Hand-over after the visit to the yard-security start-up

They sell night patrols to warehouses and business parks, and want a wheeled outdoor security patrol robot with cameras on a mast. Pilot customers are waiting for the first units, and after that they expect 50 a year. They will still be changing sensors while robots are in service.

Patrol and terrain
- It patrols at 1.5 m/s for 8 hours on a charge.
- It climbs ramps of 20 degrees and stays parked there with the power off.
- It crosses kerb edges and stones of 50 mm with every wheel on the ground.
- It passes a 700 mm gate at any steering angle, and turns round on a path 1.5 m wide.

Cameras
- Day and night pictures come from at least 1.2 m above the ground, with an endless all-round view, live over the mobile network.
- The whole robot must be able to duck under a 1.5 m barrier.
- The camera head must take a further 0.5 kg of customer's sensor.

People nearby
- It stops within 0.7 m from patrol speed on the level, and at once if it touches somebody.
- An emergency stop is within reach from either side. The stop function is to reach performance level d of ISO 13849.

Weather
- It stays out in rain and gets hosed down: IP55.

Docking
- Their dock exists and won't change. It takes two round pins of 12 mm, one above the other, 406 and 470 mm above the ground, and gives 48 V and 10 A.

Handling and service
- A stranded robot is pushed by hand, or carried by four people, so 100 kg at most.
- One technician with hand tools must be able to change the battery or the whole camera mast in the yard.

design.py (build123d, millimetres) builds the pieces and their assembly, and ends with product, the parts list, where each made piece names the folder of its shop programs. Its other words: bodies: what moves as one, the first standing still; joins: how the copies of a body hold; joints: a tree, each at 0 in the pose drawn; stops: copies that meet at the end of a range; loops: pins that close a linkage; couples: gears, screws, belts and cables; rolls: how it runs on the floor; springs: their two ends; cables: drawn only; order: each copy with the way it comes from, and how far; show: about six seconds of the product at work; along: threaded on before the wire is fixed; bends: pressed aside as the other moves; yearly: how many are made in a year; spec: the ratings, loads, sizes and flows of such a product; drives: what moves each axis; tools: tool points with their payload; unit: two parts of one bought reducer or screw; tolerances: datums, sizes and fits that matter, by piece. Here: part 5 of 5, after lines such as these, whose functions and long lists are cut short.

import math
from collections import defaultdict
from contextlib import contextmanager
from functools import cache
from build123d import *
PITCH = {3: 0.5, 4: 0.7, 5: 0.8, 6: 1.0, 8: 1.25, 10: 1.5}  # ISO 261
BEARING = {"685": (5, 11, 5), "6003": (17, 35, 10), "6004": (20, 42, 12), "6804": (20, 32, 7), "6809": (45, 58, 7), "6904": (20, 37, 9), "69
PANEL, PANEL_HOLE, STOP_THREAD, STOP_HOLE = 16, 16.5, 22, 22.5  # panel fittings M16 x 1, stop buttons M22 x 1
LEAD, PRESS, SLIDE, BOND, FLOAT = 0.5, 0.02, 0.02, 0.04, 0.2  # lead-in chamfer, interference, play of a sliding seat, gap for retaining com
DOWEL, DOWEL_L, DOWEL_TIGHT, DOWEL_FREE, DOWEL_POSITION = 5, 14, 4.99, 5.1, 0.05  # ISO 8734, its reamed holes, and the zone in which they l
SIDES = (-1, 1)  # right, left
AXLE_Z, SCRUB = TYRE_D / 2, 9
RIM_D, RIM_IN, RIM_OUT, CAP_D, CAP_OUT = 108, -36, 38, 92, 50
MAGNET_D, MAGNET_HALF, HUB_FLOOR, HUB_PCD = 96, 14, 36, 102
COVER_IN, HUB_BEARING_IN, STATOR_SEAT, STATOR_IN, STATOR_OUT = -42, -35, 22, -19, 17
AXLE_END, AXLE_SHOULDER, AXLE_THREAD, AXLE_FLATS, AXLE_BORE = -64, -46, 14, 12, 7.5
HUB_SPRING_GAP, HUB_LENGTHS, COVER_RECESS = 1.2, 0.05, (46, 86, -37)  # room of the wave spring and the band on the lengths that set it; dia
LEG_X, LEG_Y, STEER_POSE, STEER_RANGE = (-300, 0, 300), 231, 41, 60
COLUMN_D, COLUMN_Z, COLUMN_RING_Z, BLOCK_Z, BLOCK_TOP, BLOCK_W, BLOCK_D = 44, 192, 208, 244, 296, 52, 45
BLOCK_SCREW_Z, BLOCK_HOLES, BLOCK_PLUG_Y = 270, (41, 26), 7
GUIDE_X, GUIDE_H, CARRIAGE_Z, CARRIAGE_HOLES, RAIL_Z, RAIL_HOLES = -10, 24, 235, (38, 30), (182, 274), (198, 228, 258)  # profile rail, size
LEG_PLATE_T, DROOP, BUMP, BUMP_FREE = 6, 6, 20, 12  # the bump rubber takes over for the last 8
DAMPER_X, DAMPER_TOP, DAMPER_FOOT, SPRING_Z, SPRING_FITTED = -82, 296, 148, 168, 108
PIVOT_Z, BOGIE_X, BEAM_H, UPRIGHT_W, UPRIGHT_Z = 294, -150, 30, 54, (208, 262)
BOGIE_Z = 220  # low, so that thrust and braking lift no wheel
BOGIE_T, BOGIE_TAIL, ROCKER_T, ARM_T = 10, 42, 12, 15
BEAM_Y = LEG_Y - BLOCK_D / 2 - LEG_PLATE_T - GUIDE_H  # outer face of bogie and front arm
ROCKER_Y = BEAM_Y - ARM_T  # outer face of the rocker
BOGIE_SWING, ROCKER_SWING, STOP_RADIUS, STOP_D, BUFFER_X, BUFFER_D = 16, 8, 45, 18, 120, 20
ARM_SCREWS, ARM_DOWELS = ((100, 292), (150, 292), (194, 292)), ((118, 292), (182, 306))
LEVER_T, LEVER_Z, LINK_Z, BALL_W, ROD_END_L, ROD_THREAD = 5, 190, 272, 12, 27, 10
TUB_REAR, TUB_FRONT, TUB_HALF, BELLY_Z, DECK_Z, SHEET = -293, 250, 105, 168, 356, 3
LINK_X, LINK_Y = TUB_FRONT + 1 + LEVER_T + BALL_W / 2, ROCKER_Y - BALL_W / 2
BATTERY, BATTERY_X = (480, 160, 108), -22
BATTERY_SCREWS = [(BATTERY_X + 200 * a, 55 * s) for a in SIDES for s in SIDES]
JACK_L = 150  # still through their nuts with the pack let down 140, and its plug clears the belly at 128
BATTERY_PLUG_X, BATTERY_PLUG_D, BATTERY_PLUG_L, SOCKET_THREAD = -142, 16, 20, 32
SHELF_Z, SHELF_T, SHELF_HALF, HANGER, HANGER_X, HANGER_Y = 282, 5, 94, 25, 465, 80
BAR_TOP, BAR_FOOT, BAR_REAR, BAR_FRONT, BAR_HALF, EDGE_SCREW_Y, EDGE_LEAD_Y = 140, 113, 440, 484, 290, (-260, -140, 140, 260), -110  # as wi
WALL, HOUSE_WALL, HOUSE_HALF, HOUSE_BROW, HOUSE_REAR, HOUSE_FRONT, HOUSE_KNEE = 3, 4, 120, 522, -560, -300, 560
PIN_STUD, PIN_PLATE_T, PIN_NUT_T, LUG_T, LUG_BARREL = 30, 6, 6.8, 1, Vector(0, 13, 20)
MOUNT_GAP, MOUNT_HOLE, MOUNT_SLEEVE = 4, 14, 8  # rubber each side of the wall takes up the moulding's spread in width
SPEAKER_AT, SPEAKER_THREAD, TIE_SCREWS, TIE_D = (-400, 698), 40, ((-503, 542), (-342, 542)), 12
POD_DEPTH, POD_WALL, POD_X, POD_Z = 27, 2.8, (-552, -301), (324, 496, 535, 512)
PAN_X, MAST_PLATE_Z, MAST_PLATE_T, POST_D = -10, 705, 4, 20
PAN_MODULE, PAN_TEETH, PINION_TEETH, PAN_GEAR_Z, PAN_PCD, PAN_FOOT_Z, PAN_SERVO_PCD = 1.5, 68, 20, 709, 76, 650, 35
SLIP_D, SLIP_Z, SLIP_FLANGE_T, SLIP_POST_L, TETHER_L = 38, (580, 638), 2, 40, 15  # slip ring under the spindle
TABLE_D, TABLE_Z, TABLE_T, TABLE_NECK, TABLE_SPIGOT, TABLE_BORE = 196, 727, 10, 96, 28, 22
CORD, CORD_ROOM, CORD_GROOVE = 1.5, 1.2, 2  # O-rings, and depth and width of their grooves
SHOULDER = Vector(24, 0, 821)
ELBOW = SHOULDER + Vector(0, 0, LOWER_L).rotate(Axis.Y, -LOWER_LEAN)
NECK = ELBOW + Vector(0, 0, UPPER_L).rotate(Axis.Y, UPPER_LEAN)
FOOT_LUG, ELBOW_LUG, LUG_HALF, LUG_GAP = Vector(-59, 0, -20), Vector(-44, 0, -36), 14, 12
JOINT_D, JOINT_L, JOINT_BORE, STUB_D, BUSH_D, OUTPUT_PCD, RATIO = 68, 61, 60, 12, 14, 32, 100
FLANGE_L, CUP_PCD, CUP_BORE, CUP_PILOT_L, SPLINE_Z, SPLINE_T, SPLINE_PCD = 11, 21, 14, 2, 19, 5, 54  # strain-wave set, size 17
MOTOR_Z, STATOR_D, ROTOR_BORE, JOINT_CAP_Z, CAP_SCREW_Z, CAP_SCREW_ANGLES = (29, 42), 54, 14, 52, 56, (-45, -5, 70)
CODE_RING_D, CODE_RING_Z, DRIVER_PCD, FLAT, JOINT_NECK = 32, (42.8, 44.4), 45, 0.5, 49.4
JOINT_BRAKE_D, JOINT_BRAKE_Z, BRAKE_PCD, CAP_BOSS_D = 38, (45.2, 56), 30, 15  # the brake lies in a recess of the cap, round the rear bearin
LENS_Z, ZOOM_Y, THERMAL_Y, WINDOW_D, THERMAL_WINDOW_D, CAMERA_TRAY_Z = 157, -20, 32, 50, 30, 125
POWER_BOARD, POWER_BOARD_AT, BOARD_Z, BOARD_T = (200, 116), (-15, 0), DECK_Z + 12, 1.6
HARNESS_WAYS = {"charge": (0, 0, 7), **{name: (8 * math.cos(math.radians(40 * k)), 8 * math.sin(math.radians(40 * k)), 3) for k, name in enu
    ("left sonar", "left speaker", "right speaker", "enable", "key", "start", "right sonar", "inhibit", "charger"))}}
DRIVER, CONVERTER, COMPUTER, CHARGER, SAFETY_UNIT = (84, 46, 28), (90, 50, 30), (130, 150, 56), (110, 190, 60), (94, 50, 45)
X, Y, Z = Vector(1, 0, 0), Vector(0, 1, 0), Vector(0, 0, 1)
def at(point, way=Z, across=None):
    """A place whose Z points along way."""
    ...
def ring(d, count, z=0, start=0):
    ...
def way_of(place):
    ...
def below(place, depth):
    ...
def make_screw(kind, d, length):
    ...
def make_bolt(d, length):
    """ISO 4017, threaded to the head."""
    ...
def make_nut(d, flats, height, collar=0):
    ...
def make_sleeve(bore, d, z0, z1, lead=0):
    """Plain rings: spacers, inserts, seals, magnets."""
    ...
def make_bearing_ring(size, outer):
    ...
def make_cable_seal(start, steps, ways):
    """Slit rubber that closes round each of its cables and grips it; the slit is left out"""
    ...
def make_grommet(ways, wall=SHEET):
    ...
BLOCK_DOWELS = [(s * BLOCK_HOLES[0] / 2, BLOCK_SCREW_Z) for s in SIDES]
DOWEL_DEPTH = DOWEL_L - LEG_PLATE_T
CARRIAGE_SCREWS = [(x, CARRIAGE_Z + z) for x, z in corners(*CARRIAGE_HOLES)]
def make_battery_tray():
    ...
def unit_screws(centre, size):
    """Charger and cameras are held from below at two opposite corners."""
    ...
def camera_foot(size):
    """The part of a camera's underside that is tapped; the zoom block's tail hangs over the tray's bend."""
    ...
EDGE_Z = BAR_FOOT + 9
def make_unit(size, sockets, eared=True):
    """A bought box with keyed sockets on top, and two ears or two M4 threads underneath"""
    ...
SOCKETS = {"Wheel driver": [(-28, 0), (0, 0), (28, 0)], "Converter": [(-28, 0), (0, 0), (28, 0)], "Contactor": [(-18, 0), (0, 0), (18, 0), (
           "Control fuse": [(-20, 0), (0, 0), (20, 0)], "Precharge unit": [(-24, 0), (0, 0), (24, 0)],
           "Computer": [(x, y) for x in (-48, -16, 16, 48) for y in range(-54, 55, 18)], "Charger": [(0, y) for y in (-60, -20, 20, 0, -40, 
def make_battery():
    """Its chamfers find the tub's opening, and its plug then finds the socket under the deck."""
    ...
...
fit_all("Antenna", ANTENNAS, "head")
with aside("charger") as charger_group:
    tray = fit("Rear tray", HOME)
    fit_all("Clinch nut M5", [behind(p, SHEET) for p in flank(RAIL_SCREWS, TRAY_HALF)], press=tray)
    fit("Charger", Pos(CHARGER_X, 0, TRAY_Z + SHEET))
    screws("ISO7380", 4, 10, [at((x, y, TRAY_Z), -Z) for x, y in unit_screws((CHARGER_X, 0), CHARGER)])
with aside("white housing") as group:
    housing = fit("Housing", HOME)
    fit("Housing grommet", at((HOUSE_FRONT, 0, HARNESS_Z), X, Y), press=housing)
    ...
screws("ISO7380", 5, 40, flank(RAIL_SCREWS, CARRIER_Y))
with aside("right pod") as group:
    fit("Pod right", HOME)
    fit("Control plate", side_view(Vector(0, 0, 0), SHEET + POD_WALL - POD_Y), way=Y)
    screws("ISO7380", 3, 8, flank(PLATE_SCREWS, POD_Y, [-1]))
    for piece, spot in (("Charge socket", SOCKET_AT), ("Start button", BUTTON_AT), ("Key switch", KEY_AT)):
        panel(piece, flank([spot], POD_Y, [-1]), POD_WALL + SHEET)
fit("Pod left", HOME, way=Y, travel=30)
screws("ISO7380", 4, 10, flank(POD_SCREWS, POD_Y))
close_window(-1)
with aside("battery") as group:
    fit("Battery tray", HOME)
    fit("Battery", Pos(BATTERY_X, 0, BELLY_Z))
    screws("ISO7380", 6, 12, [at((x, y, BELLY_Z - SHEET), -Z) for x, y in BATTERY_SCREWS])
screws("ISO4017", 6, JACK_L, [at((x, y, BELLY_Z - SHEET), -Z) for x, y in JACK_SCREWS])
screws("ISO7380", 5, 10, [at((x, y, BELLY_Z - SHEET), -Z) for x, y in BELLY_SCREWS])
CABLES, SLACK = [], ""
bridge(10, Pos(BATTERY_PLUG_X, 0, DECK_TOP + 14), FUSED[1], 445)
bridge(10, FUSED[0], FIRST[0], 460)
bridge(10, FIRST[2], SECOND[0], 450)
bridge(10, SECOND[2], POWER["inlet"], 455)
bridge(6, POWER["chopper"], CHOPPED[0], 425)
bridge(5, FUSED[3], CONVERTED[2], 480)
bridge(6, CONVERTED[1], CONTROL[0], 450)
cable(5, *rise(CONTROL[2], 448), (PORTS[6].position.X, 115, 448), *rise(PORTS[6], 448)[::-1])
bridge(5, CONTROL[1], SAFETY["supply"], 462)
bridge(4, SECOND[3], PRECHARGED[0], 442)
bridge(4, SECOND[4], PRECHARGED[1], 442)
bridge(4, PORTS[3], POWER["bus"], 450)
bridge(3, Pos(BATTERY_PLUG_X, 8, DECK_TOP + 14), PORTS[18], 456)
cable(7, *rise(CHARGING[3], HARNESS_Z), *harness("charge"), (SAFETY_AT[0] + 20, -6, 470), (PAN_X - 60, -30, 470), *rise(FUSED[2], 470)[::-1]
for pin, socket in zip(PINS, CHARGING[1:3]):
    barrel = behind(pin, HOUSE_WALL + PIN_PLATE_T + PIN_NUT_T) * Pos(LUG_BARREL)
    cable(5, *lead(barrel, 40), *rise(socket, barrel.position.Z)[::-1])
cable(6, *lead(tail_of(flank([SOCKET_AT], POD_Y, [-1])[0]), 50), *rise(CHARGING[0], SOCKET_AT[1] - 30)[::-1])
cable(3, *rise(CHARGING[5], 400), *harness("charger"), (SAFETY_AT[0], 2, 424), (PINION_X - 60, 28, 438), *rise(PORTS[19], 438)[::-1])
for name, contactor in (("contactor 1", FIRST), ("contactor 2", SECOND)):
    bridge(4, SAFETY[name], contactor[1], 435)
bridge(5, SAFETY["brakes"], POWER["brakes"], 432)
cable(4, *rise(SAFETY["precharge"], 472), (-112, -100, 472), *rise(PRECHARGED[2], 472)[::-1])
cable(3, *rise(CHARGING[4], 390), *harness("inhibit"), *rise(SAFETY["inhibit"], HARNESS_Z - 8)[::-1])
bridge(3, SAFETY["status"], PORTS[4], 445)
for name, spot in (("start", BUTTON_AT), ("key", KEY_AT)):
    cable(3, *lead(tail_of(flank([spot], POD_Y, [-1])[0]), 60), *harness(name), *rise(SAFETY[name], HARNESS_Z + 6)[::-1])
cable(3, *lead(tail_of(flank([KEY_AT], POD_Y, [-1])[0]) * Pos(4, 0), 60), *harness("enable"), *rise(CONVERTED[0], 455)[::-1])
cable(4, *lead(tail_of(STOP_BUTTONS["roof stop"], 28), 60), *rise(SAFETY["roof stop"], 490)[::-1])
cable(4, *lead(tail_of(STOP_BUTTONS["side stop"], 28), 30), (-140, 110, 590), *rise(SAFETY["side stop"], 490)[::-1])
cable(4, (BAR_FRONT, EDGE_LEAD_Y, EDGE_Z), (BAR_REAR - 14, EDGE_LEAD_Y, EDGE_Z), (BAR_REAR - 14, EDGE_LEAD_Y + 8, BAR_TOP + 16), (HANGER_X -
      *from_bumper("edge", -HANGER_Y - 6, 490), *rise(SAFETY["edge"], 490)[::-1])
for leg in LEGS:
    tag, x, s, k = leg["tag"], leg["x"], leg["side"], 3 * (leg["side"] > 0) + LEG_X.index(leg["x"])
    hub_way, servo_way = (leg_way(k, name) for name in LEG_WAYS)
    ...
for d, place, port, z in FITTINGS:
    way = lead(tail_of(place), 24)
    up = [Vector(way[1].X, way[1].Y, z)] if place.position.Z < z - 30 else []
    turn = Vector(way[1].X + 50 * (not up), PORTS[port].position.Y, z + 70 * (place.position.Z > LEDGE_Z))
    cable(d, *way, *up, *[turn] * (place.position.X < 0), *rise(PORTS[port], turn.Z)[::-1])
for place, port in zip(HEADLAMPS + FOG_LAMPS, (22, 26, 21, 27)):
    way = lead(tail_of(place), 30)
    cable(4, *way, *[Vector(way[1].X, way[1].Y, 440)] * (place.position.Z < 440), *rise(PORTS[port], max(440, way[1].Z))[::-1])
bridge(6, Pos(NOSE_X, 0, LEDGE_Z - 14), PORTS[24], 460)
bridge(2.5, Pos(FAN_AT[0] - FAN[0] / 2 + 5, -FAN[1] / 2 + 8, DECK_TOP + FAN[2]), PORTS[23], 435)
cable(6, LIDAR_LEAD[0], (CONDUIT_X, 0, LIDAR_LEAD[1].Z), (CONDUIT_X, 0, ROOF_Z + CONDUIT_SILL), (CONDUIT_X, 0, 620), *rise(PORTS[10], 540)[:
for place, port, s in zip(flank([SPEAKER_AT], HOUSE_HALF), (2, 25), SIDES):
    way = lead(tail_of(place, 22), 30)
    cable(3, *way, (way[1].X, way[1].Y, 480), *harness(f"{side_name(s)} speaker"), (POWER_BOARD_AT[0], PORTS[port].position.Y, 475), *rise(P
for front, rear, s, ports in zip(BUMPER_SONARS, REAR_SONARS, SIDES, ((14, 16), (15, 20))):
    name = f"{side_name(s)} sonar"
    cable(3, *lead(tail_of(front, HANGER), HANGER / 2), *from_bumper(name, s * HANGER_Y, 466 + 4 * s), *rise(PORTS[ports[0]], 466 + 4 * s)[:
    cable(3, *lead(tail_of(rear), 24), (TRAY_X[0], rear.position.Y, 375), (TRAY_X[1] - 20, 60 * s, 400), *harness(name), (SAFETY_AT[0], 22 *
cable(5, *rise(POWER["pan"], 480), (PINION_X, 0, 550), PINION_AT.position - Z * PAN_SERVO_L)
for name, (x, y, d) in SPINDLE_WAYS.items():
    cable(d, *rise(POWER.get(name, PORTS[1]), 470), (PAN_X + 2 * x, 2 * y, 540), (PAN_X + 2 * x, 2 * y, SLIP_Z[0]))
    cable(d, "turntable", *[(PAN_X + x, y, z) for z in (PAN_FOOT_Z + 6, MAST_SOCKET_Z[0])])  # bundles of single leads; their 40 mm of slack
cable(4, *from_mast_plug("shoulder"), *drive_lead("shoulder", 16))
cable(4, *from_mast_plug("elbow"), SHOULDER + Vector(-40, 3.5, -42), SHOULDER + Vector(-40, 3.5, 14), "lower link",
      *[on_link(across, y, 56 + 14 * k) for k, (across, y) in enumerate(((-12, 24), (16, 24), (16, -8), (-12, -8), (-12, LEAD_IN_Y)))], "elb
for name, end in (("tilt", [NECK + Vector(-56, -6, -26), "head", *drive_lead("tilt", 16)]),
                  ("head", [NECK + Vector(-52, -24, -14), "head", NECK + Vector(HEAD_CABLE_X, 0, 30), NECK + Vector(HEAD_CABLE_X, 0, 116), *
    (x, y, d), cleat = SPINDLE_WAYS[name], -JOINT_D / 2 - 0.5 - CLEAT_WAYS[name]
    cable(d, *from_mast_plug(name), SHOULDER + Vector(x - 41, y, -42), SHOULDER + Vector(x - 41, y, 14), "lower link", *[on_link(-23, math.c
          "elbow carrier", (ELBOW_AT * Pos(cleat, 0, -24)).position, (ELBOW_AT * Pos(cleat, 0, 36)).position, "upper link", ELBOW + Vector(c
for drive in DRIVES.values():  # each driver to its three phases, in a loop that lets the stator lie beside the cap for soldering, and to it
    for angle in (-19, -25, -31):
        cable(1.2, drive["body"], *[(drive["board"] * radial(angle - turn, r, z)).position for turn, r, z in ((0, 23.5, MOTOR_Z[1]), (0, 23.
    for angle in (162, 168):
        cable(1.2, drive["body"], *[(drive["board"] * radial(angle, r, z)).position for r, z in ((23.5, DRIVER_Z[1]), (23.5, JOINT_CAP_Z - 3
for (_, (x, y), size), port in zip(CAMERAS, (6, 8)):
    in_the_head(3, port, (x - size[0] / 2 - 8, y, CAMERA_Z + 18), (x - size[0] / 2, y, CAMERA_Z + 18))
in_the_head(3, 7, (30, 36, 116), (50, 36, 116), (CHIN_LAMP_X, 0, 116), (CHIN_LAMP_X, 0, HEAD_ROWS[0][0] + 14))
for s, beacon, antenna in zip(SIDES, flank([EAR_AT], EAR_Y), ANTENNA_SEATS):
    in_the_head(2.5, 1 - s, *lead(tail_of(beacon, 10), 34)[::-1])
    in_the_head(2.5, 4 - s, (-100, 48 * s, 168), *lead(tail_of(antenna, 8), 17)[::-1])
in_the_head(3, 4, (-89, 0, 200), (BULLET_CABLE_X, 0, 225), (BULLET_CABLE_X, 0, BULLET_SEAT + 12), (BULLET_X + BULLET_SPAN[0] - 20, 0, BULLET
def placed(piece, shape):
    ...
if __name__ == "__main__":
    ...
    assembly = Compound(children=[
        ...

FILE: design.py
        *placed("Thermal window", make_camera_window(THERMAL_WINDOW_D)),  # Thermal window
        *placed("Hood seal", make_hood_seal()),  # Hood seal
        *placed("Heat pad", make_heat_pad()),  # Heat pad
        *placed("Camera tray", make_camera_tray()),  # Camera tray
        *placed("Zoom camera", make_camera(ZOOM, 42, 8, LENS_Z - CAMERA_Z)),  # Zoom camera
        *placed("Thermal camera", make_camera(THERMAL, 22, 10, LENS_Z - CAMERA_Z - 12)),  # Thermal camera
        *placed("Head hood", make_head_hood()),  # Head hood
        *placed("Hood lead seal", make_cable_seal(-5, [(13, 0)], [(0, 0, 3)])),  # Hood lead seal
        *placed("Bullet camera", make_bullet_camera()),  # Bullet camera
        *placed("Antenna", make_antenna()),  # Antenna
        *placed("Rear tray", make_rear_tray()),  # Rear tray
        *placed("Charger", make_unit(CHARGER, SOCKETS["Charger"], False)),  # Charger
        *placed("Housing", make_housing()),  # Housing
        *placed("Housing grommet", make_grommet(HARNESS_WAYS.values(), HOUSE_WALL)),  # Housing grommet
        *placed("Housing mount", make_housing_mount()),  # Housing mount
        *placed("Mount sleeve", make_sleeve(5.3, MOUNT_SLEEVE, -HOUSE_WALL - MOUNT_GAP, MOUNT_GAP)),  # Mount sleeve
        *placed("Pin plate", make_pin_plate()),  # Pin plate
        *placed("Charge pin", make_charge_pin()),  # Charge pin
        *placed("Pin nut", make_nut(8, 13, PIN_NUT_T)),  # Pin nut
        *placed("Ring lug", make_ring_lug()),  # Ring lug
        *placed("Speaker", make_speaker()),  # Speaker
        *placed("Speaker nut", make_nut(SPEAKER_THREAD, 46, 5)),  # Speaker nut
        *placed("Pod standoff", make_standoff(POD_DEPTH, 10)),  # Pod standoff
        *placed("Housing tie", make_housing_tie()),  # Housing tie
        *placed("Pod right", make_pod_right()),  # Pod right
        *placed("Control plate", make_control_plate()),  # Control plate
        *placed("Charge socket", make_charge_socket()),  # Charge socket
        *placed("Start button", make_fitting([(27, 3), (18, 5)], lead=0.6)),  # Start button
        *placed("Key switch", make_fitting([(24, 4), (14, 7)], lead=0.6)),  # Key switch
        *placed("Pod left", make_pod_left()),  # Pod left
        *placed("Battery tray", make_battery_tray()),  # Battery tray
        *placed("Battery", make_battery()),  # Battery
        *placed("Bearing 6003 inner ring", make_bearing_ring("6003", False)),  # Bearing 6003 inner ring
        *placed("Bearing 6003 outer ring", make_bearing_ring("6003", True)),  # Bearing 6003 outer ring
        *placed("Bearing 6004 inner ring", make_bearing_ring("6004", False)),  # Bearing 6004 inner ring
        *placed("Bearing 6004 outer ring", make_bearing_ring("6004", True)),  # Bearing 6004 outer ring
        *placed("Bearing 6804 inner ring", make_bearing_ring("6804", False)),  # Bearing 6804 inner ring
        *placed("Bearing 6804 outer ring", make_bearing_ring("6804", True)),  # Bearing 6804 outer ring
        *placed("Bearing 6809 inner ring", make_bearing_ring("6809", False)),  # Bearing 6809 inner ring
        *placed("Bearing 6809 outer ring", make_bearing_ring("6809", True)),  # Bearing 6809 outer ring
        *placed("Bearing 685 inner ring", make_bearing_ring("685", False)),  # Bearing 685 inner ring
        *placed("Bearing 685 outer ring", make_bearing_ring("685", True)),  # Bearing 685 outer ring
        *placed("Bearing 6904 inner ring", make_bearing_ring("6904", False)),  # Bearing 6904 inner ring
        *placed("Bearing 6904 outer ring", make_bearing_ring("6904", True)),  # Bearing 6904 outer ring
        *placed("Bearing 6907 inner ring", make_bearing_ring("6907", False)),  # Bearing 6907 inner ring
        *placed("Bearing 6907 outer ring", make_bearing_ring("6907", True)),  # Bearing 6907 outer ring
        *placed("Button screw M3x10 with nylon patch", make_screw("ISO7380", 3, 10)),  # Button screw M3x10 with nylon patch
        *placed("Button screw M3x12 with nylon patch", make_screw("ISO7380", 3, 12)),  # Button screw M3x12 with nylon patch
        *placed("Button screw M3x16 with nylon patch", make_screw("ISO7380", 3, 16)),  # Button screw M3x16 with nylon patch
        *placed("Button screw M3x8 with nylon patch", make_screw("ISO7380", 3, 8)),  # Button screw M3x8 with nylon patch
        *placed("Button screw M4x10 with nylon patch", make_screw("ISO7380", 4, 10)),  # Button screw M4x10 with nylon patch
        *placed("Button screw M4x12 with nylon patch", make_screw("ISO7380", 4, 12)),  # Button screw M4x12 with nylon patch
        *placed("Button screw M4x16 with nylon patch", make_screw("ISO7380", 4, 16)),  # Button screw M4x16 with nylon patch
        *placed("Button screw M4x5 with nylon patch", make_screw("ISO7380", 4, 5)),  # Button screw M4x5 with nylon patch
        *placed("Button screw M4x6 with nylon patch", make_screw("ISO7380", 4, 6)),  # Button screw M4x6 with nylon patch
        *placed("Button screw M5x10 with nylon patch", make_screw("ISO7380", 5, 10)),  # Button screw M5x10 with nylon patch
        *placed("Button screw M5x12 with nylon patch", make_screw("ISO7380", 5, 12)),  # Button screw M5x12 with nylon patch
        *placed("Button screw M5x20 with nylon patch", make_screw("ISO7380", 5, 20)),  # Button screw M5x20 with nylon patch
        *placed("Button screw M5x25 with nylon patch", make_screw("ISO7380", 5, 25)),  # Button screw M5x25 with nylon patch
        *placed("Button screw M5x40 with nylon patch", make_screw("ISO7380", 5, 40)),  # Button screw M5x40 with nylon patch
        *placed("Button screw M5x5 with nylon patch", make_screw("ISO7380", 5, 5)),  # Button screw M5x5 with nylon patch
        *placed("Button screw M6x12 with nylon patch", make_screw("ISO7380", 6, 12)),  # Button screw M6x12 with nylon patch
        *placed("Button screw M6x16 with nylon patch", make_screw("ISO7380", 6, 16)),  # Button screw M6x16 with nylon patch
        *placed("Button screw M6x20 with nylon patch", make_screw("ISO7380", 6, 20)),  # Button screw M6x20 with nylon patch
        *placed("Button screw M8x20 with nylon patch", make_screw("ISO7380", 8, 20)),  # Button screw M8x20 with nylon patch
        *placed("Cap screw M3x10 with nylon patch", make_screw("ISO4762", 3, 10)),  # Cap screw M3x10 with nylon patch
        *placed("Cap screw M4x12 with nylon patch", make_screw("ISO4762", 4, 12)),  # Cap screw M4x12 with nylon patch
        *placed("Cap screw M5x16 with nylon patch", make_screw("ISO4762", 5, 16)),  # Cap screw M5x16 with nylon patch
        *placed("Cap screw M5x20 with nylon patch", make_screw("ISO4762", 5, 20)),  # Cap screw M5x20 with nylon patch
        *placed("Cap screw M5x50 with nylon patch", make_screw("ISO4762", 5, 50)),  # Cap screw M5x50 with nylon patch
        *placed("Cap screw M6x25 with nylon patch", make_screw("ISO4762", 6, 25)),  # Cap screw M6x25 with nylon patch
        *placed("Cap screw M6x30 with nylon patch", make_screw("ISO4762", 6, 30)),  # Cap screw M6x30 with nylon patch
        *placed("Cap screw M8x25 with nylon patch", make_screw("ISO4762", 8, 25)),  # Cap screw M8x25 with nylon patch
        *placed("Cap screw M8x40 with nylon patch", make_screw("ISO4762", 8, 40)),  # Cap screw M8x40 with nylon patch
        *placed("Countersunk screw M3x12 with nylon patch", make_screw("ISO10642", 3, 12)),  # Countersunk screw M3x12 with nylon patch
        *placed("Countersunk screw M3x8 with nylon patch", make_screw("ISO10642", 3, 8)),  # Countersunk screw M3x8 with nylon patch
        *placed("Countersunk screw M5x12 with nylon patch", make_screw("ISO10642", 5, 12)),  # Countersunk screw M5x12 with nylon patch
        *placed("Countersunk screw M5x16 with nylon patch", make_screw("ISO10642", 5, 16)),  # Countersunk screw M5x16 with nylon patch
        *placed("Countersunk screw M6x20 with nylon patch", make_screw("ISO10642", 6, 20)),  # Countersunk screw M6x20 with nylon patch
        *placed("Countersunk screw M8x20 with nylon patch", make_screw("ISO10642", 8, 20)),  # Countersunk screw M8x20 with nylon patch
        *placed("Jack screw M6x150 with nylon patch", make_bolt(6, JACK_L)),  # Jack screw M6x150 with nylon patch
        *placed("Tapping screw 2.9x9.5", make_screw("TAPPING", 2.9, 9.5)),  # Tapping screw 2.9x9.5
        *placed("Tapping screw 4.2x16", make_screw("TAPPING", 4.2, 16)),  # Tapping screw 4.2x16
    ])


def made(material, finish, *names, **words):
    return {n: {"folder": n.lower().replace(" ", "_"), "material": material, "finish": finish, **words} for n in names}


def bought(what, finish, material, grams, **words):
    return {"bought": what, "finish": finish, "material": material, "grams": grams, **words}


def thread(place, d, depth, male=False, pitch=None):
    return {"male": male, "d": d, "pitch": pitch or PITCH[d], "from": xyz(place.position), "to": xyz(below(place, depth).position)}


def tail(d=PANEL, length=14):
    return [thread(HOME, d, length, True, 1)]


def underneath(size):
    return [thread(at((x, y, 0), -Z), 4, 9) for x, y in unit_screws((0, 0), size)]


AL, SHEET_AL, STAINLESS, STEEL = "aluminium 6061-T6", "aluminium 5052-H32", "stainless steel 303", "mild steel S235"
BLACK, WHITE, DARK, ANODISED = "#16171b paint", "#f1f4f7 paint", "#1c1d20 plastic", "#16171b anodised aluminium"
GUIDE = "stainless profile rail guide, size 15, caged-ball flange carriage with scrapers and lubricator, 175 N m, 92 mm rail tapped from below"
DAMPER = "coil-over damper, 148 mm between eyes, 26 mm stroke, spring 10 N/mm, 117.5 mm free, with preload collar and bump rubber"
ROD_END, HUB_BRAKE = "rod end M5 female, maintenance-free, wide ball", "two-face spring-applied brake 24 V, 5 N m, 84 mm, held off by 2 W"
STEERING = "servo gearmotor 48 V 60 W, 42 mm, planetary 200:1, 8 N m, sealed IP65, with absolute encoder and CAN driver with safe torque off"
PAN_MOTOR = "servo gearmotor 48 V 60 W, 42 mm, planetary 150:1, 8 N m, with multi-turn absolute encoder and CAN driver with safe torque off"
WAVE, LIDAR = "strain wave reducer, flat component set, size 17, 100:1", "lidar scanner, 16 lines, 12 V 12 W"
SONAR = "ultrasonic sensor 12 V, M16, IP67, 0.15 to 2.5 m, beam 110 x 50 degrees"
JOINT_BRAKE = "two-face spring-applied brake 24 V, 0.4 N m, held off by 1 W, coil body 38 mm with counter-plate and set air gap, floating disc for a 12 mm square"
SLIP_RING = "slip ring 38 mm, 15 ways of 5 A and Ethernet with PoE, sockets below, leads with crimp contacts above"
PIECES = {
    **made(AL, ANODISED, "Hub shell", "Hub cover", "Steering housing", "Bogie", "Rocker", "Front arm", "Pivot hub", "Shaft flange", "Carrier rail", "Bumper hanger", "Turntable", "Mast foot", "Elbow housing", "Neck housing",
           "Joint cap", "Lower plate right", "Lower plate left", "Upper plate right", "Upper plate left", "Lower bar", "Upper bar", "Shoulder spacer", "Pan housing", "Pan spindle"),
    **made(AL, "aluminium", "Mast post", "Housing tie", "Gear wall"),
    **made(SHEET_AL, BLACK, "Tub pan", "Tub side right", "Tub side left", "Battery tray", "Deck", "Bumper shelf", "Bumper bar", "Vent panel", "Lower lid", "Upper back lid", "Upper front lid"),
    **made(SHEET_AL, "aluminium", "Mast plate", "Rear tray", "Camera tray", "Control plate", "Lidar backing", "Sign stiffener"),
    **made(SHEET_AL, WHITE, "Sign plate"),
    **made(STEEL, BLACK, "Knuckle", "Cross lever"),
    **made("structural steel S355", BLACK, "Leg plate right", "Leg plate left"),
    **made(STAINLESS, "stainless steel", "Axle", "Kingpin", "Pivot spacer", "Pivot cap", "Thrust collar", "Output flange", "Motor shaft"),
    **made("alloy steel 42CrMo4", "zinc steel", "Bogie pin", "Cross shaft"),
    **made("alloy steel 42CrMo4", "blackened steel", "Pan pinion"),
    **made("acetal (POM)", DARK, "Pin plate"),
    **made("foam", "black rubber", "Sign gasket"),
    **made("steel C45", "blackened steel", "Level rod", "Rocker rod"),
    **made("brass C360", "brass", "Charge pin"),
    **made("ASA", "#16171b plastic", "Lower cover", "Upper cover"),
    **made("HDPE", "#f1f4f7 plastic", "Housing"),
    **made("ASA", "#f1f4f7 plastic", "Pod right", "Pod left"),
    **made("PA12", BLACK, "Lidar pedestal", "Head shell"),
    **made("PA12", "#262b33 paint", "Head hood"),
    **made("acrylic", "clear", "Camera window"),
    **made("FR4", "green plastic", "Power board"),
    "Tyre": bought("solid tyre 165 x 84, block tread, with a rib for the rim's well", "#232427 rubber", "rubber", 960),
    "Hub stator": bought("frameless outer-rotor motor stator 85 mm, a coil on each of 27 teeth, 48 V 150 W", "copper", "electrical steel M400-50A", 950),
    "Hub magnet ring": bought("frameless outer-rotor motor rotor 96 mm, 30 magnets", "steel", "mild steel S235", 300),
    "Hub encoder": bought("absolute inductive ring encoder board, 14 bit, 5 V, RS-485 on four cores, for a gap of 0.5 to 1.8 mm", "green plastic", "FR4", 20),
    "Hub code ring": bought("code ring for an absolute inductive encoder, 44 x 76 x 3", "green plastic", "FR4", 15),
    "Axle key": bought("parallel key DIN 6885 A 6 x 6 x 40", "steel", "steel C45", 11),
    "Hub brake": bought(HUB_BRAKE, "blackened steel", "mild steel S235", 500),
    "Hub brake disc": bought(HUB_BRAKE, "grey plastic", "phenolic laminate", 30),
    "Hub wave spring": bought("nested wave spring 17.2 x 21.8, 2.4 free, 150 N at 1.2, 0.8 solid", "steel", "spring steel", 1),
    "Hub plug": bought("sealed 9-pin motor plug, 11.5 mm, 15 A a phase, moulded on its cable", DARK, "PA6", 6),
    "Hub socket": bought("sealed 9-pin motor socket, 11.5 mm, 15 A a phase, moulded on its cable", DARK, "PA6", 5),
    "Lead clip": bought("rubber-lined cable P-clip DIN 3016-1, 7 x 9, for M4", "blackened steel", "stainless steel 304", 3),
    "Dowel": bought("hardened stainless dowel ISO 8734, 5 m6 x 14", "steel", "stainless steel 420", 2),
    "Hub lip seal": bought("shaft seal 20 x 30 x 5", "black rubber", "rubber NBR", 5),
    "Hub O ring": {"bought": f"ORING {MAGNET_D - 2.4:g}x1.5"},
    "Axle nut with thread lock": {"bought": "ISO4035 M14x1.5"},
    "Kingpin circlip": bought("circlip DIN 471 20 x 1.2", "steel", "spring steel", 2),
    "Pan circlip": bought("circlip DIN 471 35 x 1.5", "steel", "spring steel", 4),
    "Steering servo": bought(STEERING, ANODISED, AL, 520),
    "Steering servo output": bought(STEERING, "steel", "steel C45", 20),
    "Leg rail": bought(GUIDE, "steel", "stainless steel 420", 115, threads=[thread(at((0, 0, z), Y), 5, 8) for z in RAIL_HOLES]),
    "Leg carriage": bought(GUIDE, "steel", "stainless steel 420", 230, threads=[thread(at((x, -GUIDE_H, z), -Y), 5, 11) for x, z in CARRIAGE_SCREWS]),
    "Damper body": bought(DAMPER, ANODISED, AL, 35),
    "Damper rod": bought(DAMPER, "blackened steel", "steel C45", 35),
    "Damper spring": bought(DAMPER, "#3a3c40 paint", "spring steel", 37),
    "Bump rubber": bought(DAMPER, "black rubber", "foam", 1),
    "Bogie stop sleeve": bought("polyurethane buffer sleeve 12 x 18 x 16, 90 Shore A", DARK, "TPU", 3),
    "Bogie stop screw with nylon patch": bought("shoulder screw ISO 7379 12 x 16, M10, class 12.9", "blackened steel", "alloy steel 42CrMo4", 40, threads=[thread(HOME, 10, 16, True)]),
    "Rocker buffer": bought("rubber buffer 20 mm on M5 stud", "black rubber", "rubber NR", 15, threads=[thread(HOME, 5, 8, True)]),
    "Flanged bush": bought("flanged plain bush 12 x 14 x 6", "grey plastic", "acetal (POM)", 1),
    "Lever screw": bought("shoulder screw 12 x 6.5, M8", "steel", "stainless steel 304", 25, threads=[thread(HOME, 8, 13, True)]),
    "Rod end": bought(ROD_END, "blackened steel", "steel C45", 14, threads=[thread(at((ROD_END_L, 0, 0), X), 5, ROD_THREAD + 3)]),
    "Rod end ball": bought(ROD_END, "steel", "bearing steel 100Cr6", 4),
    "Lock nut M8": {"bought": "ISO7040 M8"}, "Lock nut M4": {"bought": "ISO10511 M4"},
    "Pin nut": {"bought": "ISO4032 M8", "finish": "brass"},
    "Ring lug": bought("crimp ring lug M8, 4 mm2, bent 90 degrees, insulated barrel", "steel", "copper", 5),
    "Housing mount": bought("grommet mount for a 14 mm hole and a 4 mm wall", "black rubber", "rubber EPDM", 3),
    "Mount sleeve": bought("spacer sleeve 5.3 x 8 x 12", "steel", "stainless steel 304", 3),
    "Clinch nut M4": {"bought": "CLINCH M4"}, "Clinch nut M5": {"bought": "CLINCH M5"}, "Clinch nut M6": {"bought": "CLINCH M6"},
    "Board standoff": {"bought": f"STANDOFF M3x{BOARD_Z - DECK_Z}"}, "Antenna insert": {"bought": "INSERT M6x8"},
    "Large washer M6": bought("washer ISO 7093, 6.4 x 18 x 1.6", "steel", "stainless steel 304", 3),
    "Panel nut": bought("panel nut M16 x 1", "steel", "brass C360", 3, threads=[thread(Pos(0, 0, 3), PANEL, 3, pitch=1)]),
    "Stop button nut": bought("panel nut M22 x 1", DARK, "PA6", 2, threads=[thread(Pos(0, 0, 4), STOP_THREAD, 4, pitch=1)]),
    **{f"{name} grommet": bought(f"slit grommet 25 mm for {cables}", "black rubber", "rubber EPDM", 5)
       for name, cables in (("Leg", "a socket and a cable"), ("Bumper", "a socket and 4 cables"), ("Harness", "10 cables, 3 mm wall"), ("Housing", "10 cables, 4 mm wall"), ("Head", "a 6 mm cable"))},
    **{name: bought(f"slit cable seal {size}", "black rubber", "rubber EPDM", grams) for name, size, grams in (("Conduit seal", "11 x 6", 1), ("Hood lead seal", "12 x 3", 1))},
    **{name: bought(f"self-adhesive closed-cell EPDM foam strip {size}", "black rubber", "foam", grams) for name, size, grams in (("Deck seal", "6 x 6", 12), ("Ledge seal", "8 x 5", 10), ("Hood seal", "3 x 3", 1))},
    "Pan seal": bought("axial lip seal 140 x 148 x 4", "black rubber", "rubber NBR", 7),
    "Vent filter": bought("vent membrane 66 mm on a self-adhesive polyester carrier, IP66", "dark grey plastic", "PET", 1),
    "Sealing washer M4": bought("bonded sealing washer, stainless on EPDM, 4.2 x 10 x 1.5", "steel", "stainless steel 304", 0.5),
    "Thermal window": bought("germanium window 30 x 2, hard coated", "#2c2f38 plastic", "glass", 8),
    "Sign spacer": bought("spacer 4.3 x 12 x 4", "aluminium", AL, 1),
    "Well nut M4": bought("sealing well nut M4 with brass thread, for an 8 mm hole, head 12 x 4", "black rubber", "rubber EPDM", 2, threads=[thread(Pos(0, 0, -4.5), 4, 6.5)]),
    "Battery": bought("lithium battery pack 48 V 40 Ah 60 A in a sealed IP67 case, with blind-mate plug, protection board with gauge and CAN, thermistor and thermal fuse", "#2b4f8f paint", AL, 11500, threads=[thread(at((x - BATTERY_X, y, 0), -Z), 6, 12) for x, y in BATTERY_SCREWS]),
    "Battery socket": bought("blind-mate battery socket 60 A with 4 signal pins, floating contacts, sealed IP67, M32", DARK, "PBT-GF30 V0", 90, threads=tail(SOCKET_THREAD)),
    "Battery socket nut": bought("panel nut M32 x 1", DARK, "PA6", 3, threads=[thread(Pos(0, 0, 5), SOCKET_THREAD, 5, pitch=1)]),
    "Safety edge": bought("contact safety edge, 580 mm, with 8k2 end resistor", "#232427 rubber", "rubber EPDM", 330, threads=[thread(at((BAR_FRONT, y, EDGE_Z), -X), 5, 11) for y in EDGE_SCREW_Y]),
    "Wheel driver": bought("brushless motor driver 48 V, 10 A a phase, 5 A from the supply, CAN, with RS-485 encoder input, safe torque off and 24 V brake output", "aluminium", AL, 170),
    "Converter": bought("DC-DC converter 48 V to 24 V and 12 V, 250 W, with remote on-off input", "aluminium", AL, 330),
    "Computer": bought("fanless computer 24 V 35 W with inertial unit, CAN, inputs and outputs and PoE switch", "dark grey paint", AL, 1500),
    "Contactor": bought("contactor 48 V 60 A, coil 24 V 2 W, with mirror contact", DARK, "PBT-GF30 V0", 220),
    "Safety controller": bought("safety controller 24 V 3 W, PL d, with pulsed two-channel inputs, 8k2 edge input, monitored start, contactor feedback, force-guided outputs, a timed output and CAN", "#d8b012 plastic", "PC-ABS V0", 240),
    "Brake chopper": bought("brake chopper 56 V with 4 ohm resistor, 150 W on its plate, and thermal cut-out", "aluminium", AL, 160),
    "Main fuse": bought("fuse block 58 V with a 50 A, a 15 A and a 7.5 A fuse", DARK, "PBT-GF30 V0", 70),
    "Control fuse": bought("fuse block 32 V with a 4 A and two 5 A fuses", DARK, "PBT-GF30 V0", 45),
    "Precharge unit": bought("precharge module 58 V: force-guided relay 8 A with 24 V coil, 10 ohm 50 W resistor with thermal fuse, and a contact that closes with under 3 V across it", "aluminium", AL, 90),
    "Fan": bought("fan 24 V 2 W, 60 mm, on a plenum", DARK, "PBT-GF30", 70),
    "Air filter": bought("water-repellent filter mat 52 x 52 x 5, self-adhesive rim", "dark grey plastic", "foam", 1),
    "Charger": bought("dock charge controller 48 V 10 A, sealed IP65, inputs dead until fed, with pilot input, drive-inhibit contact and CAN", "aluminium", AL, 1500, threads=underneath(CHARGER)),
    "Sonar": bought(SONAR, "white plastic", "PBT-GF30", 15, threads=tail()),
    "Bumper sonar": bought(SONAR + ", long barrel", DARK, "PBT-GF30", 18, threads=tail(length=HANGER)),
    "Headlamp": bought("LED headlamp 12 V 5 W", ANODISED, AL, 90, threads=tail()),

    "Fog lamp": bought("LED flood lamp 12 V 3 W", ANODISED, AL, 70, threads=tail()),
    "Tail lamp": bought("LED marker lamp 12 V 0.5 W", "white plastic", "PC", 10, threads=tail()),
    "Status lamp": bought("LED indicator 12 V 0.2 W, M16", "steel", "stainless steel 304", 15, threads=tail()),
    "Chin lamp": bought("infrared LED lamp 12 V 2 W", ANODISED, AL, 40, threads=tail()),
    "Beacon": bought("red LED beacon 12 V 1 W", "#a3231f plastic", "PC", 35, threads=tail(length=10)),
    "Nose camera": bought("ball camera, PoE 4 W", "#24252a paint", AL, 380, threads=tail()),
    "Conduit elbow": bought("cable elbow M16 with face seal", DARK, "PA6", 25, threads=tail(length=10)),
    "Stop button": bought("emergency stop button, two normally closed contacts, M22, sealed IP67 front and back", "red plastic", "PA6", 45, threads=tail(STOP_THREAD, 28)),
    "Start button": bought("lit push button 24 V, M16, potted IP67", "#b9c7b4 plastic", "PC", 20, threads=tail()),
    "Key switch": bought("key switch 24 V, two poles, three positions, M16, potted IP67", "steel", "stainless steel 304", 30, threads=tail()),
    "Charge socket": bought("charging socket 48 V 10 A with pilot pins and captive cap, potted IP67", DARK, "PA6", 35, threads=tail()),
    "Speaker": bought("weatherproof panel loudspeaker with grille, M40, 5 W", "#dcdfdc plastic", "ASA", 60, threads=tail(SPEAKER_THREAD, 22)),
    "Speaker nut": bought("panel nut M40 x 1", DARK, "PA6", 4, threads=[thread(Pos(0, 0, 5), SPEAKER_THREAD, 5, pitch=1)]),
    "Pod standoff": bought(f"hexagon standoff M4 x {POD_DEPTH}, male and female", "steel", "stainless steel 304", 11, threads=[thread(HOME, 4, 10, True), thread(Pos(0, 0, POD_DEPTH), 4, 10)]),
    "Lidar": bought(LIDAR, "aluminium", AL, 800, threads=[thread(at((0, 0, 0), -Z), 6, 10)]),
    "Lidar window": bought(LIDAR, "#14506e plastic", "PC", 60),
    "Pan servo": bought(PAN_MOTOR, ANODISED, AL, 520, threads=[thread(p, 3, 8) for p in ring(PAN_SERVO_PCD, 4, 0, 45)]),
    "Pan servo output": bought(PAN_MOTOR, "steel", "steel C45", 20),
    "Slip ring": bought(SLIP_RING, ANODISED, AL, 130),
    "Slip ring rotor": bought(SLIP_RING, DARK, "PBT-GF30", 35),
    "Slip ring standoff": bought(f"hexagon standoff M4 x {SLIP_POST_L}, male and female", "aluminium", AL, 8, threads=[thread(HOME, 4, 7, True), thread(Pos(0, 0, SLIP_POST_L), 4, 10)]),
    "Slip ring tether": bought(f"rubber bobbin 10 x {TETHER_L} with steel ends, M4 male and female, 45 Shore A", "black rubber", "rubber NR", 4, threads=[thread(HOME, 4, 8, True), thread(Pos(0, 0, TETHER_L), 4, 5)]),
    "Mast socket": bought("blind-mate round socket 22 mm, 24 crimp contacts of 3 A, floating 0.3", DARK, "PBT-GF30 V0", 12),
    "Mast plug": bought("blind-mate round flange plug 28 mm, 24 contacts of 3 A, potted IP67 on its cables", DARK, "PBT-GF30 V0", 12),
    "Mast plug O ring": {"bought": f"ORING {TABLE_SPIGOT - 2 * CORD_ROOM:g}x{CORD}"}, "Foot O ring": {"bought": f"ORING 6x{CORD}"},
    "Sealing washer M5": bought("bonded seal, stainless with an NBR lip, 5.2 x 10 x 1", "steel", "stainless steel 304", 0.4),
    "Cable cleat": bought("slit cable entry insert 18 x 13 x 14 for a 6 and a 4 mm cable", "black rubber", "rubber EPDM", 3),
    "Flexspline": bought(WAVE, "steel", "alloy steel 42CrMo4", 25),
    "Circular spline": bought(WAVE, "steel", "ductile iron", 45),
    "Wave generator": bought(WAVE, "steel", "alloy steel 42CrMo4", 40),
    "Joint stator": bought("frameless motor stator 54 mm, 48 V 80 W, 0.25 N m, 0.8 N m peak", "copper", "electrical steel M270-35A", 105),
    "Joint magnet ring": bought("frameless motor rotor 33 mm, 10 magnets", "steel", "mild steel S235", 55),
    "Joint brake": bought(JOINT_BRAKE, "blackened steel", "mild steel S235", 62, threads=[thread(p, 3, 5) for p in ring(BRAKE_PCD, 2, JOINT_BRAKE_Z[1], 90)]),
    "Joint brake disc": bought(JOINT_BRAKE, "steel", "mild steel S235", 8),
    "Joint code ring": bought("magnetic code ring 32 mm with an absolute track on its rim, 14 mm hub", "steel", "mild steel S235", 9),
    "Joint driver": bought("ring servo driver board 48 V, 5 A a phase, 2 A from the supply, CAN, with safe torque off, brake output, socket, and read head with turn counter", "green plastic", "FR4", 15, threads=[thread(p, 3, 7) for p in ring(DRIVER_PCD, 2, JOINT_CAP_Z, 90)]),
    "Drive plug": bought("sealed 5-pin plug, 8 mm, 3 A, moulded on its cable", DARK, "TPE", 2),
    "Gear seal": bought("shaft seal 16 x 22 x 3", "black rubber", "rubber NBR", 1),
    "Wave spring": bought("wave spring for a 685 bearing, overlap type that clings in its bore, 8.8 x 11, 1.2 free, 10 N at 0.5", "steel", "spring steel", 0.1),
    "Zoom camera": bought("zoom camera block 30x, 12 V 4 W", "dark grey paint", AL, 260, threads=underneath(camera_foot(ZOOM))),
    "Thermal camera": bought("thermal camera core 12 V 1 W", "dark grey paint", AL, 70, threads=underneath(camera_foot(THERMAL))),
    "Modem": bought("5G modem with satellite receiver and video encoder, PoE 12 W, cooled through its base", "aluminium", AL, 130),
    "Heat pad": bought("thermal gap pad 42 x 26 x 3.5, 6 W/mK", "grey plastic", "silicone", 12),
    "Bullet camera": bought("bullet camera 12 V 3 W", "#2a2d38 paint", AL, 190, threads=[thread(at((0, 0, 0), -Z), 6, 11)]),
    "Antenna": bought("5G rod antenna on a bulkhead stud", "white plastic", "ASA", 28, threads=[thread(HOME, 6, 8, True)]),
    **{f"Bearing {size} {part} ring": {"bought": f"BEARING {size}"} for size in ("685", "6003", "6804") for part in ("inner", "outer")},
    **{f"Bearing {size} {part} ring": bought(f"sealed ball bearing {size}, {' x '.join(map(str, BEARING[size]))}", "steel", "bearing steel 100Cr6", grams) for size, grams in (("6004", 34), ("6809", 20), ("6904", 18), ("6907", 37)) for part in ("inner", "outer")},
    **{name: {"bought": size[3], "finish": "stainless steel"} for name, size in HARDWARE.items()},
}
PIECES["Axle"]["threads"] = [thread(Pos(0, 0, AXLE_SHOULDER - 4), AXLE_THREAD, AXLE_SHOULDER - 4 - AXLE_END, True, 1.5)]


def hinge(name, on, moves, point, axis, *span, **words):
    return {"name": name, "type": "hinge", "on": on, "moves": moves, "at": xyz(point), "axis": xyz(axis), **({"range": list(span)} if span else {}), **words}


JOINTS, STOPS, LOOPS, SPRINGS, MOTORS = [hinge("cross lever", "chassis", "cross lever", LEVER_AT.position, X, holds_by="load")], [], [], [], []
for s in SIDES:
    side = side_name(s)
    JOINTS += [hinge(f"{side} rocker", "chassis", f"{side} rocker", (0, s * ROCKER_Y, PIVOT_Z), Y, -ROCKER_SWING, ROCKER_SWING, holds_by="load"),
               hinge(f"{side} bogie", f"{side} rocker", f"{side} bogie", (BOGIE_X, s * ROCKER_Y, BOGIE_Z), Y, -BOGIE_SWING, BOGIE_SWING, holds_by="load"),
               {"name": f"{side} rocker rod", "type": "ball", "on": "cross lever", "moves": f"{side} rocker rod", "at": [LINK_X, s * LINK_Y, LEVER_Z], "axis": [0, 0, 1], "range": [-18, 18]},
               hinge(f"{side} level rod", "turntable", f"{side} level rod", SHOULDER + FOOT_LUG + Y * s * ROD_Y, Y)]
    LOOPS += [{"between": [f"{side} rocker rod", f"{side} rocker"], "type": "ball", "at": [LINK_X, s * LINK_Y, LINK_Z], "axis": [0, 1, 0]},
              {"between": [f"{side} level rod", "elbow carrier"], "at": xyz(ELBOW + ELBOW_LUG + Y * s * ROD_Y), "axis": [0, 1, 0]}]
    STOPS += [{"joint": f"{side} bogie", "at": a * BOGIE_SWING, "between": [GEAR[s]["bogie"], GEAR[s]["stop"]]} for a in SIDES]
    STOPS += [{"joint": f"{side} rocker", "at": -ROCKER_SWING, "between": [GEAR[s]["rocker"], BUFFERS[s > 0]]}]
for leg in LEGS:
    tag, foot = leg["tag"], leg["damper"].position
    JOINTS += [{"name": f"{tag} spring", "type": "slide", "on": leg["beam"], "moves": f"{tag} leg", "at": [leg["x"] + GUIDE_X, leg["side"] * (BEAM_Y + GUIDE_H / 2), CARRIAGE_Z], "axis": [0, 0, 1], "range": [-DROOP, BUMP]},
               hinge(f"{tag} steering", f"{tag} leg", f"{tag} knuckle", leg["upright"].position + Z * COLUMN_Z, Z, -STEER_RANGE - leg["turn"], STEER_RANGE - leg["turn"]),
               hinge(f"{tag} wheel", f"{tag} knuckle", f"{tag} wheel", leg["axis"].position, way_of(leg["axis"]) * leg["side"])]
    STOPS += [{"joint": f"{tag} spring", "at": end, "between": leg["strut"]} for end in (-DROOP, BUMP)]
    SPRINGS += [{"copy": leg["spring"], "from": [f"{tag} leg", xyz(foot + Z * SPRING_Z)], "to": [leg["beam"], xyz(foot + Z * (SPRING_Z + SPRING_FITTED))]}]
    MOTORS += [{"joint": f"{tag} wheel", "by": leg["motor"], "rated": 5, "peak": 12, "speed": 1380, "brake": True},
               {"joint": f"{tag} steering", "by": leg["servo"], "rated": 8, "peak": 16, "speed": 60}]
JOINTS += [hinge("pan", "chassis", "turntable", (PAN_X, 0, TABLE_Z), Z), hinge("pan pinion", "chassis", "pan pinion", PINION_AT.position, Z),
           hinge("shoulder", "turntable", "lower link", SHOULDER, Y, -65, 25), hinge("elbow carrier", "lower link", "elbow carrier", ELBOW, Y),
           hinge("elbow", "elbow carrier", "upper link", ELBOW, Y, -30, 120), hinge("tilt", "upper link", "head", NECK, Y, -60, 75),
           *[hinge(f"{tag} rotor", body, f"{tag} rotor", point, Y) for tag, body, point in (("shoulder", "turntable", SHOULDER), ("elbow", "elbow carrier", ELBOW), ("tilt", "head", NECK))]]
MOTORS += [{"joint": "pan", "by": PAN_SERVO, "rated": 20, "peak": 40, "speed": 45},
           *[{"joint": tag, "by": DRIVES[tag]["motor"], "rated": 16, "peak": 37, "speed": speed, "brake": True} for tag, speed in (("shoulder", 15), ("elbow", 20), ("tilt", 40))]]


def dowelled(face, seats):
    """Its dowel holes are placed closely, from the face on which the piece seats and from the first of them."""
    return {"general": "ISO 2768-mK", "datums": [list(face), list(seats[0])], "features": [{"at": list(seat), "position": DOWEL_POSITION, "ra": 0.8} for seat in seats]}


def shouldered(face, register, shoulder, **fits):
    """A bearing's shoulder is held closely from the face on which the piece seats."""
    return {"general": "ISO 2768-mK", "datums": [list(face), list(register)], "features": [{"at": list(shoulder), "place": HUB_LENGTHS}, *[{"at": list(p), "size": size} for size, p in fits.items()]]}


TOLERANCES = {"Axle": shouldered((0, 11, HUB_BEARING_IN + 9), (0, 10, HUB_BEARING_IN + 4), (0, 9.5, HUB_FLOOR - HUB_SPRING_GAP), js6=(0, (BEARING["6003"][0] - SLIDE) / 2, HUB_FLOOR + 5)),
              "Hub shell": shouldered((0, HUB_PCD / 2, RIM_IN), (0, MAGNET_D / 2, 0), (0, 16.5, HUB_FLOOR + 10), H7=(0, MAGNET_D / 2, 0)),
              "Hub cover": shouldered((0, HUB_PCD / 2, RIM_IN), (0, 0, HUB_BEARING_IN + 4), (0, 17, HUB_BEARING_IN), h7=(0, (MAGNET_D - 0.05) / 2, RIM_IN + 1)),
              "Output flange": {"general": "ISO 2768-mK", "datums": [[0, 23, 2], [0, BEARING["6809"][0] / 2, 5]], "features": [{"at": [0, CUP_BORE / 2, FLANGE_L + 1], "size": "h6", "position": 0.02, "ra": 0.8}]},
              "Steering housing": dowelled((0, BLOCK_D / 2, BLOCK_TOP - 4), [(x, s * (BLOCK_D - DOWEL_DEPTH) / 2, z) for x, z in BLOCK_DOWELS for s in SIDES]),
              **{f"Leg plate {side_name(s)}": dowelled((0, BLOCK_SCREW_Z, LEG_PLATE_T * (s < 0)), [(x, z, LEG_PLATE_T / 2) for x, z in BLOCK_DOWELS]) for s in SIDES},
              **{piece: dowelled((ARM_SCREWS[1][0] - 15, ARM_SCREWS[1][1], face), [(x, z, t / 2) for x, z in ARM_DOWELS]) for piece, t, face in (("Rocker", ROCKER_T, ROCKER_T), ("Front arm", ARM_T, 0))}}


def steer(share):
    return {f"{leg['tag']} steering": -leg["turn"] * share for leg in LEGS}


def drive(distance):
    return {"roll": distance, **{f"{leg['tag']} wheel": math.degrees(distance / AXLE_Z) for leg in LEGS if leg["turn"]}}


product = {
    "name": "Six-wheeled outdoor security patrol robot",
    "yearly": 50,
    "pieces": PIECES,
    "bodies": dict(BODIES),
    "joins": JOINS,
    "joints": JOINTS,  # each mast joint's own range; the controller keeps out the combinations in which the head meets lidar, body or mast, or hangs over 0.30 m from the shoulder
    "stops": STOPS,
    "loops": LOOPS,
    "springs": SPRINGS,  # 95 N as fitted, which is a middle or rear leg's load; the front collars are backed off 3 mm
    "bends": [[leg["rubber"], leg["strut"][0]] for leg in LEGS],
    "couples": [{"follows": "pan pinion", "drive": "pan", "ratio": -PAN_TEETH / PINION_TEETH, "between": [pinion, spindle]},
                *[{"follows": f"{tag} rotor", "drive": tag, "ratio": RATIO if tag == "tilt" else -RATIO, "between": DRIVES[tag]["gear"], "unit": True} for tag in DRIVES]],
    "rolls": {"along": [1, 0, 0], "wheels": [[f"{leg['tag']} wheel", leg["tyre"]] for leg in LEGS if not leg["turn"]]},
    "drives": MOTORS,
    "tolerances": TOLERANCES,
    "tools": [{"on": "Zoom camera-1", "at": xyz(NECK + Vector(HEAD_FRONT - 12, ZOOM_Y, LENS_Z)), "payload_kg": 0.5}],
    # Supply rails
    #   48 V pack:     Battery (40 Ah, 60 A) -> Battery socket -> 10 mm cable -> Main fuse; Charger (10 A, from Charge pins or Charge socket) feeds it on a 7 mm cable (15 A fuse)
    #   48 V switched: Main fuse (50 A) -> two Contactors in series (60 A) -> Power board inlet (XT60), 10 mm cables; a 58 V blade fuse and a Mini-Fit plug for each outlet
    #                  the Precharge unit bridges the second Contactor on two 4 mm cables: 10 ohm into 4.6 mF, 5.5 A at first, 7 J, under 3 V left after 0.14 s
    #                  each driver limits its own supply current: 6 x (5 + 1.5) + 1.5 + 3 x 2 = 46.5 A with all at their peak
    #                  Brake chopper on outlet "chopper" (15 A, 6 mm cable) holds the rail under 58 V when the pack is full or cut off
    #   24 V, 8 A:     Converter, on a 7.5 A fuse ahead of the contactors, switched on by the Key switch's second pole (3 mm) -> Control fuse (6 mm) -> Computer (5 A) and Safety controller (4 A), 5 mm cables
    #   24 V brakes:   two force-guided contacts of the Safety controller (6 A) -> Power board "brakes" (5 mm cable) -> a quick fuse for each side's wheels (2 A) and one for the mast (1 A)
    #                  -> a core in every outlet: the only feed of the brake coils and the drivers' logic, and each driver's torque-off input
    #   12 V, 4 A:     Converter -> Control fuse (5 A) -> the Computer's switched outputs, in the same cables
    #   PoE:           the Computer's switch -> Modem, with all in the head (24 W of 25), and Nose camera (4 W)
    # Motors, brakes and encoders
    #   Hub stator, Hub brake, Hub encoder (6): each on its Wheel driver (10 A a phase) by a 7 mm cable, parted at Hub socket and Hub plug, through the hollow axle to three 1.9 mm phases and 1.2 mm leads;
    #     nine pins: 3 phases, 2 for the brake, 2 for the encoder's 5 V and 2 for its RS-485; the driver commutates from the encoder's absolute angle, and the motor has no Hall sensors
    #     the driver on outlet "wheel n" (10 A fuse, two 7 A contacts a pole), 7 mm cable; the drivers lift the brakes one after another, and then lower the coils' current
    #   Steering servo (6): driver and encoder built in, 1.5 A from the supply; power, torque-off and CAN looped on from the Wheel driver of its leg, 5 mm cable
    #   Pan servo: driver and encoder built in, 1.5 A from the supply; outlet "pan" (3 A), 5 mm cable
    #   Joint stator, Joint brake, Joint code ring (3): each on its Joint driver by 1.2 mm leads; outlets "shoulder", "elbow", "tilt" (3 A), 4 mm cables through Slip ring, Mast socket and Mast plug to a Drive plug
    #   CAN: Computer -> Power board "bus", 4 mm cable; Computer -> Battery socket (charge, current, temperature) and Computer -> Charger (docked, charging), 3 mm cables
    # Sensors, lamps and sound, each on its own port
    #   Computer: Lidar and Nose camera (6 mm), Sonars and Bumper sonars, Tail and Status lamps, Speakers (3 mm), Headlamps and Fog lamps (4 mm), Fan (2.5 mm), Modem (6 mm, through Slip ring and mast)
    #   Modem: Zoom, Thermal and Bullet cameras and Chin lamp (3 mm), Beacons and Antennas (2.5 mm)
    # Stop circuit
    #   Both Stop buttons (two pulsed channels each, 4 mm), Safety edge (8k2 loop, 4 mm), Key switch and Start button (3 mm; it counts when let go) -> Safety controller
    #   Charger -> Safety controller "inhibit" (3 mm): open while a plug is in the Charge socket, live or not, and while the Charge pins carry current
    #   Safety controller -> the coils of each Contactor and of the Precharge unit, and back from their mirror contacts (4 mm); a welded one bars the next start
    #   A start closes the first Contactor, then the Precharge unit, and the second Contactor only once the unit reports the rail charged; after 1 s without that it gives up
    #   A stop opens all three and the brakes' rail, so every brake falls whatever the motors generate; Computer and cameras stay on, and read the state or ask for a stop on "status" (3 mm)
    #   Ahead, the Bumper sonars watch what lies under the lidar's beams, and both wheel tracks from 120 mm before the edge on. From 1.5 m/s the robot stands in 0.5 m, 0.15 s of delay included;
    #   down slopes over 5 degrees it runs at 0.3 m/s at most. Astern and turning on the spot no part of it passes 0.05 m/s;
    #   astern the rear Sonars stop it 0.2 m before the pins, save at its dock, where it creeps on with 60 N of thrust at most, until the Charger reports contact
    #   To push it by hand, the Key switch's third position and the held Start button feed the brakes' rail with the contactors open; with no power at all it is carried on two bars
    "cables": CABLES,
    "order": ORDER,
    "show": [{"move": {**steer(1), "pan": -100, "tilt": 20}, "seconds": 1.2},
             {"move": {**drive(500), "pan": 90, "tilt": 0}, "seconds": 1.8},
             {"move": {**drive(700), "pan": 0, "shoulder": -50, "elbow": 55, "tilt": -55, "right bogie": 5, "right middle spring": 13}, "seconds": 1.5},
             {"move": {**drive(0), "shoulder": 0, "elbow": 0, "tilt": 0, "right bogie": 0, "right middle spring": 0}, "seconds": 1.8},
             {"move": steer(0), "seconds": 0.7}],
    # IP55 holds for body, head and drives; tub and white housing are unsealed, drain, and hold only sealed units
    # On patrol: computer 35, head 24, lidar 12, nose camera 4, brakes 15, stop circuit 7, fan 2 and lamps at half 9 W, through the converter 120 W;
    # drivers idle 11, steering and mast 15, rolling at 1.5 m/s 57 W: 203 W, against 90 % of 1920 Wh
    "spec": {"grams": 80000, "volts": 48, "watts": 205, "run_hours": 8, "ip": 55, "use": "vehicle, outdoor"},
}
